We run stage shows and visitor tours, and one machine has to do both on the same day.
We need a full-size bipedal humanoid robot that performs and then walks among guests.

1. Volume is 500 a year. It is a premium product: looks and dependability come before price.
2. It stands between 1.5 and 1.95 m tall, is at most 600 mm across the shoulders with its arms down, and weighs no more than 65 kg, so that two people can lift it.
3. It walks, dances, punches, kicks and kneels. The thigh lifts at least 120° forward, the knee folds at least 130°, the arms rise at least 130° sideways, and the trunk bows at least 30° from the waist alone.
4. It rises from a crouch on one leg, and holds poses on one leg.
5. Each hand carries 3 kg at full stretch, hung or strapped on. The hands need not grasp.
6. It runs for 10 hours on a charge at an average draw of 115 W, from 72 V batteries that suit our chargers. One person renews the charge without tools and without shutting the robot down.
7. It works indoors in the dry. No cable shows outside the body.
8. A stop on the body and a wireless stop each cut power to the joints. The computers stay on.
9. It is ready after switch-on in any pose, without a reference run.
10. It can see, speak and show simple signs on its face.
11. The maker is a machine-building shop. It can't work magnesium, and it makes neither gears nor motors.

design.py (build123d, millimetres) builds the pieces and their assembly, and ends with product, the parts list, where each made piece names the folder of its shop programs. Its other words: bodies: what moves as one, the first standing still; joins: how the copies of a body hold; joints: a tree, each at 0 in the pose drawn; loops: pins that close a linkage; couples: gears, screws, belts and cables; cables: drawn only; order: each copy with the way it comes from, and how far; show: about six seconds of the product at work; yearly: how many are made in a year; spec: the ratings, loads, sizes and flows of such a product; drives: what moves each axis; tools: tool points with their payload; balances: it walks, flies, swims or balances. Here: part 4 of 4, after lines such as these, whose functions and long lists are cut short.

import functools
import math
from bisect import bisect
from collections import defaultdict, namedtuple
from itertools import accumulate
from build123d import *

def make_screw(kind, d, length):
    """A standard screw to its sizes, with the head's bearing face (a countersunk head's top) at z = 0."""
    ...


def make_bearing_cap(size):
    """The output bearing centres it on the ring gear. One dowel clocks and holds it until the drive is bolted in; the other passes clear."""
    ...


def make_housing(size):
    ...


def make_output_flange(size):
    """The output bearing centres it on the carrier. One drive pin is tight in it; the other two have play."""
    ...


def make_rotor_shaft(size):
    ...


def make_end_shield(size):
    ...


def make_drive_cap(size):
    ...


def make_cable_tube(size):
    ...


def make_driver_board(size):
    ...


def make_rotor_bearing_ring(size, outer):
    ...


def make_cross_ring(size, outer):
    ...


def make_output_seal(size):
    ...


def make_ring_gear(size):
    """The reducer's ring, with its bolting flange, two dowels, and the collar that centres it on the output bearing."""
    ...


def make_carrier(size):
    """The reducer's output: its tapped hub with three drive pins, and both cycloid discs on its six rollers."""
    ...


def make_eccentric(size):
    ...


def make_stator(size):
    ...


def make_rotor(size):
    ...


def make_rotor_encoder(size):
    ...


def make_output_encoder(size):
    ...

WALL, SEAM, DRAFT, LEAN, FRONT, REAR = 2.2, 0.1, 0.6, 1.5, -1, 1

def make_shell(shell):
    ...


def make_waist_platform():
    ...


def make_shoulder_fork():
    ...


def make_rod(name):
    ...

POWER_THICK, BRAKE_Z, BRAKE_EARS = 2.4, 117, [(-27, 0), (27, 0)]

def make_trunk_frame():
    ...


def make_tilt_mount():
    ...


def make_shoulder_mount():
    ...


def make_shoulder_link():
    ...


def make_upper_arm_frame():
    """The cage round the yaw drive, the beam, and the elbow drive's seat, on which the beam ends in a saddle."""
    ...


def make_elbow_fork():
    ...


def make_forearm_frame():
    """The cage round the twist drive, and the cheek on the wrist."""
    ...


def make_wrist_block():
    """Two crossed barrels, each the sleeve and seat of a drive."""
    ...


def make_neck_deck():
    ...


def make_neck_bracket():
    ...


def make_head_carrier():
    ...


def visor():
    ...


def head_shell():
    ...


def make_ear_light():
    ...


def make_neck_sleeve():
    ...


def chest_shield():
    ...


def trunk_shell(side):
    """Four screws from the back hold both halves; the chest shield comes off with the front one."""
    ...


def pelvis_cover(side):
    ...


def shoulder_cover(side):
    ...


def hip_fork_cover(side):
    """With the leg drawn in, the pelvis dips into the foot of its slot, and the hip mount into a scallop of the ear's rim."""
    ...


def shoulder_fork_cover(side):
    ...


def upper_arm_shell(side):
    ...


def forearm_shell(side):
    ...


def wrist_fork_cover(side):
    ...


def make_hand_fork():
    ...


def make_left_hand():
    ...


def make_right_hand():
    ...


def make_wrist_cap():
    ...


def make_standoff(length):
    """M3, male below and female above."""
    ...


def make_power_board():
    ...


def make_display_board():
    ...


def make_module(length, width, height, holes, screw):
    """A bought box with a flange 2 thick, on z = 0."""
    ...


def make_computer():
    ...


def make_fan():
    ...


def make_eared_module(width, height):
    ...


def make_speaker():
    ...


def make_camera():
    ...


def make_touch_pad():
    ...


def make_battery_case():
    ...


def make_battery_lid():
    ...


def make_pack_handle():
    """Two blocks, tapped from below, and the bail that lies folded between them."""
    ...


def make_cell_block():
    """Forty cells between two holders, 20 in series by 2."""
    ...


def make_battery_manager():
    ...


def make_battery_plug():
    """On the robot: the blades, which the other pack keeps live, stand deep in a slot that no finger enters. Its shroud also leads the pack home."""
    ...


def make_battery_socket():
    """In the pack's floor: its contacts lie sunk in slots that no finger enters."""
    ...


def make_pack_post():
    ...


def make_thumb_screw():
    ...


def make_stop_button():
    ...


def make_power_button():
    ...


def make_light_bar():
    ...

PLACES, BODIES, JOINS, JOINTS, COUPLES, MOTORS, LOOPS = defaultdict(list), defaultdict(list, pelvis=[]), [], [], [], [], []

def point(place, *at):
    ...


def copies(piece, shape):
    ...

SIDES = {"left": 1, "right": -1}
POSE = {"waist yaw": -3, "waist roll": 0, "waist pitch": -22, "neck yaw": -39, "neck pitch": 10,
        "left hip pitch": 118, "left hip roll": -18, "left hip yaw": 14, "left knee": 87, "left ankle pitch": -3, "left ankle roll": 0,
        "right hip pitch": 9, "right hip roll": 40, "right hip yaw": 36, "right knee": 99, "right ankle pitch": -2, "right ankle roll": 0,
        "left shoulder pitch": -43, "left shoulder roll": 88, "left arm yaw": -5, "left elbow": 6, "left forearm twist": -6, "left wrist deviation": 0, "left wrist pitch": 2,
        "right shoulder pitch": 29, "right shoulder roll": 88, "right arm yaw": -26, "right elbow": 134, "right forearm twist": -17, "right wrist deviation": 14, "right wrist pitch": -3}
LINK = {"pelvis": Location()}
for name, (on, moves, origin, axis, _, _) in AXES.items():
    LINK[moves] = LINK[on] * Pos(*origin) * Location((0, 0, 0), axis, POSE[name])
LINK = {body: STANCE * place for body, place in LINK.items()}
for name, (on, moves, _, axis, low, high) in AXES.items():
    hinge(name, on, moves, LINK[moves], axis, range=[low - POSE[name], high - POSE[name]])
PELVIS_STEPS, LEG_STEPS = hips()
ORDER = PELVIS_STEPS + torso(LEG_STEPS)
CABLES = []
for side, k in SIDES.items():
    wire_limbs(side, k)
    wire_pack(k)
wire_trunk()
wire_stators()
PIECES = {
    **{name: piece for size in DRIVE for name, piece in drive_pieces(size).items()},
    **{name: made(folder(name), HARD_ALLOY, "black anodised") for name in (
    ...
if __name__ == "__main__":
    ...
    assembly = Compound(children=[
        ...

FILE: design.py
        *copies("Hip fork front cover", make_shell(hip_fork_cover(FRONT))),  # Hip fork front cover
        *copies("Hip fork rear cover", make_shell(hip_fork_cover(REAR))),  # Hip fork rear cover
        *copies("Waist platform", make_waist_platform()),  # Waist platform
        *copies("Trunk frame", make_trunk_frame()),  # Trunk frame
        *copies("Waist rod", make_rod("Waist rod")),  # Waist rod
        *copies("Tilt mount", make_tilt_mount()),  # Tilt mount
        *copies("Shoulder link", make_shoulder_link()),  # Shoulder link
        *copies("Shoulder mount", make_shoulder_mount()),  # Shoulder mount
        *copies("Touch pad", make_touch_pad()),  # Touch pad
        *copies("Battery socket", make_battery_socket()),  # Battery socket
        *copies("Pack post", make_pack_post()),  # Pack post
        *copies("Shoulder front cover", make_shell(shoulder_cover(FRONT))),  # Shoulder front cover
        *copies("Shoulder rear cover", make_shell(shoulder_cover(REAR))),  # Shoulder rear cover
        *copies("Hand fork", make_hand_fork()),  # Hand fork
        *copies("Left hand", make_left_hand()),  # Left hand
        *copies("Upper arm frame", make_upper_arm_frame()),  # Upper arm frame
        *copies("Shoulder fork", make_shoulder_fork()),  # Shoulder fork
        *copies("Upper arm left shell", make_shell(upper_arm_shell(FRONT))),  # Upper arm left shell
        *copies("Upper arm right shell", make_shell(upper_arm_shell(REAR))),  # Upper arm right shell
        *copies("Forearm frame", make_forearm_frame()),  # Forearm frame
        *copies("Elbow fork", make_elbow_fork()),  # Elbow fork
        *copies("Wrist block", make_wrist_block()),  # Wrist block
        *copies("Wrist left cover", make_shell(wrist_fork_cover(FRONT))),  # Wrist left cover
        *copies("Wrist right cover", make_shell(wrist_fork_cover(REAR))),  # Wrist right cover
        *copies("Wrist cap", make_wrist_cap()),  # Wrist cap
        *copies("Forearm left shell", make_shell(forearm_shell(FRONT))),  # Forearm left shell
        *copies("Forearm right shell", make_shell(forearm_shell(REAR))),  # Forearm right shell
        *copies("Shoulder fork front cover", make_shell(shoulder_fork_cover(FRONT))),  # Shoulder fork front cover
        *copies("Shoulder fork rear cover", make_shell(shoulder_fork_cover(REAR))),  # Shoulder fork rear cover
        *copies("Battery case", make_battery_case()),  # Battery case
        *copies("Cell block", make_cell_block()),  # Cell block
        *copies("Battery lid", make_battery_lid()),  # Battery lid
        *copies("Battery plug", make_battery_plug()),  # Battery plug
        *copies("Battery manager", make_battery_manager()),  # Battery manager
        *copies("Pack handle", make_pack_handle()),  # Pack handle
        *copies("Brake resistor", make_module(44, 16, 15, BRAKE_EARS, 3)),  # Brake resistor
        *copies("Thumb screw", make_thumb_screw()),  # Thumb screw
        *copies("Right hand", make_right_hand()),  # Right hand
        *copies("Standoff M3x25", make_standoff(25)),  # Standoff M3x25
        *copies("Power board", make_power_board()),  # Power board
        *copies("Motion computer", make_computer()),  # Motion computer
        *copies("Fan", make_fan()),  # Fan
        *copies("Interaction computer", make_computer()),  # Interaction computer
        *copies("Radio module", make_eared_module(26, 10)),  # Radio module
        *copies("Speaker", make_speaker()),  # Speaker
        *copies("Inertial sensor", make_eared_module(22, 11)),  # Inertial sensor
        *copies("Neck deck", make_neck_deck()),  # Neck deck
        *copies("Trunk front shell", make_shell(trunk_shell(FRONT))),  # Trunk front shell
        *copies("Trunk rear shell", make_shell(trunk_shell(REAR))),  # Trunk rear shell
        *copies("Pelvis front cover", make_shell(pelvis_cover(FRONT))),  # Pelvis front cover
        *copies("Pelvis rear cover", make_shell(pelvis_cover(REAR))),  # Pelvis rear cover
        *copies("Power button", make_power_button()),  # Power button
        *copies("Stop button", make_stop_button()),  # Stop button
        *copies("Light bar", make_light_bar()),  # Light bar
        *copies("Chest shield", make_shell(chest_shield())),  # Chest shield
        *copies("Head shell", make_shell(head_shell())),  # Head shell
        *copies("Neck bracket", make_neck_bracket()),  # Neck bracket
        *copies("Neck sleeve", make_neck_sleeve()),  # Neck sleeve
        *copies("Head carrier", make_head_carrier()),  # Head carrier
        *copies("Standoff M3x50", make_standoff(50)),  # Standoff M3x50
        *copies("Display board", make_display_board()),  # Display board
        *copies("Camera", make_camera()),  # Camera
        *copies("Ear light", make_ear_light()),  # Ear light
        *copies("Visor", make_shell(visor())),  # Visor
        *copies("Bearing cap A", make_bearing_cap("A")),  # Bearing cap A
        *copies("Housing A", make_housing("A")),  # Housing A
        *copies("Cross roller outer ring A", make_cross_ring("A", True)),  # Cross roller outer ring A
        *copies("Output seal A", make_output_seal("A")),  # Output seal A
        *copies("Ring gear A", make_ring_gear("A")),  # Ring gear A
        *copies("Stator A", make_stator("A")),  # Stator A
        *copies("End shield A", make_end_shield("A")),  # End shield A
        *copies("Rotor bearing outer ring A", make_rotor_bearing_ring("A", True)),  # Rotor bearing outer ring A
        *copies("Drive cap A", make_drive_cap("A")),  # Drive cap A
        *copies("Driver board A", make_driver_board("A")),  # Driver board A
        *copies("Output flange A", make_output_flange("A")),  # Output flange A
        *copies("Cross roller inner ring A", make_cross_ring("A", False)),  # Cross roller inner ring A
        *copies("Output carrier A", make_carrier("A")),  # Output carrier A
        *copies("Cable tube A", make_cable_tube("A")),  # Cable tube A
        *copies("Output encoder ring A", make_output_encoder("A")),  # Output encoder ring A
        *copies("Rotor shaft A", make_rotor_shaft("A")),  # Rotor shaft A
        *copies("Rotor A", make_rotor("A")),  # Rotor A
        *copies("Eccentric A", make_eccentric("A")),  # Eccentric A
        *copies("Rotor bearing inner ring A", make_rotor_bearing_ring("A", False)),  # Rotor bearing inner ring A
        *copies("Rotor encoder ring A", make_rotor_encoder("A")),  # Rotor encoder ring A
        *copies("Bearing cap B", make_bearing_cap("B")),  # Bearing cap B
        *copies("Housing B", make_housing("B")),  # Housing B
        *copies("Cross roller outer ring B", make_cross_ring("B", True)),  # Cross roller outer ring B
        *copies("Output seal B", make_output_seal("B")),  # Output seal B
        *copies("Ring gear B", make_ring_gear("B")),  # Ring gear B
        *copies("Stator B", make_stator("B")),  # Stator B
        *copies("End shield B", make_end_shield("B")),  # End shield B
        *copies("Rotor bearing outer ring B", make_rotor_bearing_ring("B", True)),  # Rotor bearing outer ring B
        *copies("Drive cap B", make_drive_cap("B")),  # Drive cap B
        *copies("Driver board B", make_driver_board("B")),  # Driver board B
        *copies("Output flange B", make_output_flange("B")),  # Output flange B
        *copies("Cross roller inner ring B", make_cross_ring("B", False)),  # Cross roller inner ring B
        *copies("Output carrier B", make_carrier("B")),  # Output carrier B
        *copies("Cable tube B", make_cable_tube("B")),  # Cable tube B
        *copies("Output encoder ring B", make_output_encoder("B")),  # Output encoder ring B
        *copies("Rotor shaft B", make_rotor_shaft("B")),  # Rotor shaft B
        *copies("Rotor B", make_rotor("B")),  # Rotor B
        *copies("Eccentric B", make_eccentric("B")),  # Eccentric B
        *copies("Rotor bearing inner ring B", make_rotor_bearing_ring("B", False)),  # Rotor bearing inner ring B
        *copies("Rotor encoder ring B", make_rotor_encoder("B")),  # Rotor encoder ring B
        *copies("Bearing cap C", make_bearing_cap("C")),  # Bearing cap C
        *copies("Housing C", make_housing("C")),  # Housing C
        *copies("Cross roller outer ring C", make_cross_ring("C", True)),  # Cross roller outer ring C
        *copies("Output seal C", make_output_seal("C")),  # Output seal C
        *copies("Ring gear C", make_ring_gear("C")),  # Ring gear C
        *copies("Stator C", make_stator("C")),  # Stator C
        *copies("End shield C", make_end_shield("C")),  # End shield C
        *copies("Rotor bearing outer ring C", make_rotor_bearing_ring("C", True)),  # Rotor bearing outer ring C
        *copies("Drive cap C", make_drive_cap("C")),  # Drive cap C
        *copies("Driver board C", make_driver_board("C")),  # Driver board C
        *copies("Output flange C", make_output_flange("C")),  # Output flange C
        *copies("Cross roller inner ring C", make_cross_ring("C", False)),  # Cross roller inner ring C
        *copies("Output carrier C", make_carrier("C")),  # Output carrier C
        *copies("Cable tube C", make_cable_tube("C")),  # Cable tube C
        *copies("Output encoder ring C", make_output_encoder("C")),  # Output encoder ring C

        *copies("Rotor shaft C", make_rotor_shaft("C")),  # Rotor shaft C
        *copies("Rotor C", make_rotor("C")),  # Rotor C
        *copies("Eccentric C", make_eccentric("C")),  # Eccentric C
        *copies("Rotor bearing inner ring C", make_rotor_bearing_ring("C", False)),  # Rotor bearing inner ring C
        *copies("Rotor encoder ring C", make_rotor_encoder("C")),  # Rotor encoder ring C
        *copies("Bearing cap D", make_bearing_cap("D")),  # Bearing cap D
        *copies("Housing D", make_housing("D")),  # Housing D
        *copies("Cross roller outer ring D", make_cross_ring("D", True)),  # Cross roller outer ring D
        *copies("Output seal D", make_output_seal("D")),  # Output seal D
        *copies("Ring gear D", make_ring_gear("D")),  # Ring gear D
        *copies("Stator D", make_stator("D")),  # Stator D
        *copies("End shield D", make_end_shield("D")),  # End shield D
        *copies("Rotor bearing outer ring D", make_rotor_bearing_ring("D", True)),  # Rotor bearing outer ring D
        *copies("Drive cap D", make_drive_cap("D")),  # Drive cap D
        *copies("Driver board D", make_driver_board("D")),  # Driver board D
        *copies("Output flange D", make_output_flange("D")),  # Output flange D
        *copies("Cross roller inner ring D", make_cross_ring("D", False)),  # Cross roller inner ring D
        *copies("Output carrier D", make_carrier("D")),  # Output carrier D
        *copies("Cable tube D", make_cable_tube("D")),  # Cable tube D
        *copies("Output encoder ring D", make_output_encoder("D")),  # Output encoder ring D
        *copies("Rotor shaft D", make_rotor_shaft("D")),  # Rotor shaft D
        *copies("Rotor D", make_rotor("D")),  # Rotor D
        *copies("Eccentric D", make_eccentric("D")),  # Eccentric D
        *copies("Rotor bearing inner ring D", make_rotor_bearing_ring("D", False)),  # Rotor bearing inner ring D
        *copies("Rotor encoder ring D", make_rotor_encoder("D")),  # Rotor encoder ring D
        *copies("Bearing cap E", make_bearing_cap("E")),  # Bearing cap E
        *copies("Housing E", make_housing("E")),  # Housing E
        *copies("Cross roller outer ring E", make_cross_ring("E", True)),  # Cross roller outer ring E
        *copies("Output seal E", make_output_seal("E")),  # Output seal E
        *copies("Ring gear E", make_ring_gear("E")),  # Ring gear E
        *copies("Stator E", make_stator("E")),  # Stator E
        *copies("End shield E", make_end_shield("E")),  # End shield E
        *copies("Rotor bearing outer ring E", make_rotor_bearing_ring("E", True)),  # Rotor bearing outer ring E
        *copies("Drive cap E", make_drive_cap("E")),  # Drive cap E
        *copies("Driver board E", make_driver_board("E")),  # Driver board E
        *copies("Output flange E", make_output_flange("E")),  # Output flange E
        *copies("Cross roller inner ring E", make_cross_ring("E", False)),  # Cross roller inner ring E
        *copies("Output carrier E", make_carrier("E")),  # Output carrier E
        *copies("Cable tube E", make_cable_tube("E")),  # Cable tube E
        *copies("Output encoder ring E", make_output_encoder("E")),  # Output encoder ring E
        *copies("Rotor shaft E", make_rotor_shaft("E")),  # Rotor shaft E
        *copies("Rotor E", make_rotor("E")),  # Rotor E
        *copies("Eccentric E", make_eccentric("E")),  # Eccentric E
        *copies("Rotor bearing inner ring E", make_rotor_bearing_ring("E", False)),  # Rotor bearing inner ring E
        *copies("Rotor encoder ring E", make_rotor_encoder("E")),  # Rotor encoder ring E
        *copies("Cap screw M3x16", make_screw("ISO4762", 3, 16)),  # Cap screw M3x16
        *copies("Cap screw M3x6", make_screw("ISO4762", 3, 6)),  # Cap screw M3x6
        *copies("Cap screw M3x8", make_screw("ISO4762", 3, 8)),  # Cap screw M3x8
        *copies("Countersunk screw M2.5x12", make_screw("ISO10642", 2.5, 12)),  # Countersunk screw M2.5x12
        *copies("Countersunk screw M2.5x20", make_screw("ISO10642", 2.5, 20)),  # Countersunk screw M2.5x20
        *copies("Countersunk screw M3x14", make_screw("ISO10642", 3, 14)),  # Countersunk screw M3x14
        *copies("Countersunk screw M4x12", make_screw("ISO10642", 4, 12)),  # Countersunk screw M4x12
        *copies("Countersunk screw M4x16", make_screw("ISO10642", 4, 16)),  # Countersunk screw M4x16
        *copies("Countersunk screw M4x20", make_screw("ISO10642", 4, 20)),  # Countersunk screw M4x20
        *copies("Countersunk screw M4x8", make_screw("ISO10642", 4, 8)),  # Countersunk screw M4x8
        *copies("Countersunk screw M5x12", make_screw("ISO10642", 5, 12)),  # Countersunk screw M5x12
        *copies("Countersunk screw M5x20", make_screw("ISO10642", 5, 20)),  # Countersunk screw M5x20
        *copies("Countersunk screw M5x25", make_screw("ISO10642", 5, 25)),  # Countersunk screw M5x25
        *copies("Countersunk screw M5x30", make_screw("ISO10642", 5, 30)),  # Countersunk screw M5x30
        *copies("Countersunk screw M6x20", make_screw("ISO10642", 6, 20)),  # Countersunk screw M6x20
        *copies("Cover screw 2.9x13", make_screw("TAPPING", 2.9, 13)),  # Cover screw 2.9x13
        *copies("Cover screw 2.9x16", make_screw("TAPPING", 2.9, 16)),  # Cover screw 2.9x16
        *copies("Cover screw 2.9x32", make_screw("TAPPING", 2.9, 32)),  # Cover screw 2.9x32
        *copies("Cover screw 2.9x38", make_screw("TAPPING", 2.9, 38)),  # Cover screw 2.9x38
        *copies("Cover screw 2.9x45", make_screw("TAPPING", 2.9, 45)),  # Cover screw 2.9x45
    ])


def towards(seconds, **angles):
    return {"move": {name.replace("_", " "): angle - POSE[name.replace("_", " ")] for name, angle in angles.items()}, "seconds": seconds}


def arms(**angles):
    return {f"{side}_{joint}": angle for side in SIDES for joint, angle in angles.items()}


SHOW = [
    towards(1.2, waist_yaw=0, waist_roll=18, waist_pitch=-20, neck_yaw=0, neck_pitch=0, right_ankle_pitch=20,
            **arms(shoulder_pitch=35, shoulder_roll=30, arm_yaw=0, elbow=100, forearm_twist=0, wrist_deviation=0)),
    towards(1, neck_yaw=35, neck_pitch=-12, left_shoulder_pitch=100, left_shoulder_roll=45, left_arm_yaw=35, left_elbow=70, left_forearm_twist=70, left_wrist_pitch=40, left_wrist_deviation=25),
    towards(1, waist_yaw=35, waist_roll=8, waist_pitch=-8, neck_yaw=-35, neck_pitch=8, right_shoulder_pitch=110, right_shoulder_roll=15, right_elbow=5, right_forearm_twist=-80, right_wrist_pitch=-30,
            left_shoulder_pitch=-20, left_shoulder_roll=35, left_arm_yaw=0, left_elbow=115, left_wrist_pitch=0, left_wrist_deviation=0),
    towards(1.3, waist_yaw=-20, waist_roll=0, waist_pitch=-20, neck_yaw=20, left_hip_pitch=132, left_hip_roll=5, left_hip_yaw=30, left_knee=8, left_ankle_pitch=20, left_ankle_roll=12,
            right_hip_pitch=-8, right_hip_roll=52, right_hip_yaw=25, right_knee=125, right_ankle_roll=-10,
            right_shoulder_pitch=30, right_shoulder_roll=70, right_elbow=70, right_wrist_pitch=0, left_shoulder_roll=105, left_arm_yaw=50, left_elbow=50),
    towards(1.5, **POSE),
]
product = {
    "name": "Full-size bipedal humanoid robot",
    "yearly": 500,
    "pieces": PIECES,
    "bodies": BODIES,
    "joins": JOINS,
    "joints": JOINTS,
    "loops": LOOPS,
    "couples": COUPLES,
    "drives": MOTORS,
    "tools": [{"on": f"{side.title()} hand-1", "at": point(LINK[f"{side} hand"], 0, 0, -100), "payload_kg": 3} for side in SIDES],
    "balances": True,
    "cables": CABLES,
    "order": ORDER,
    "show": SHOW,
    "spec": {"grams": 55000, "volts": 72, "watts": 115, "run_hours": 10},
}
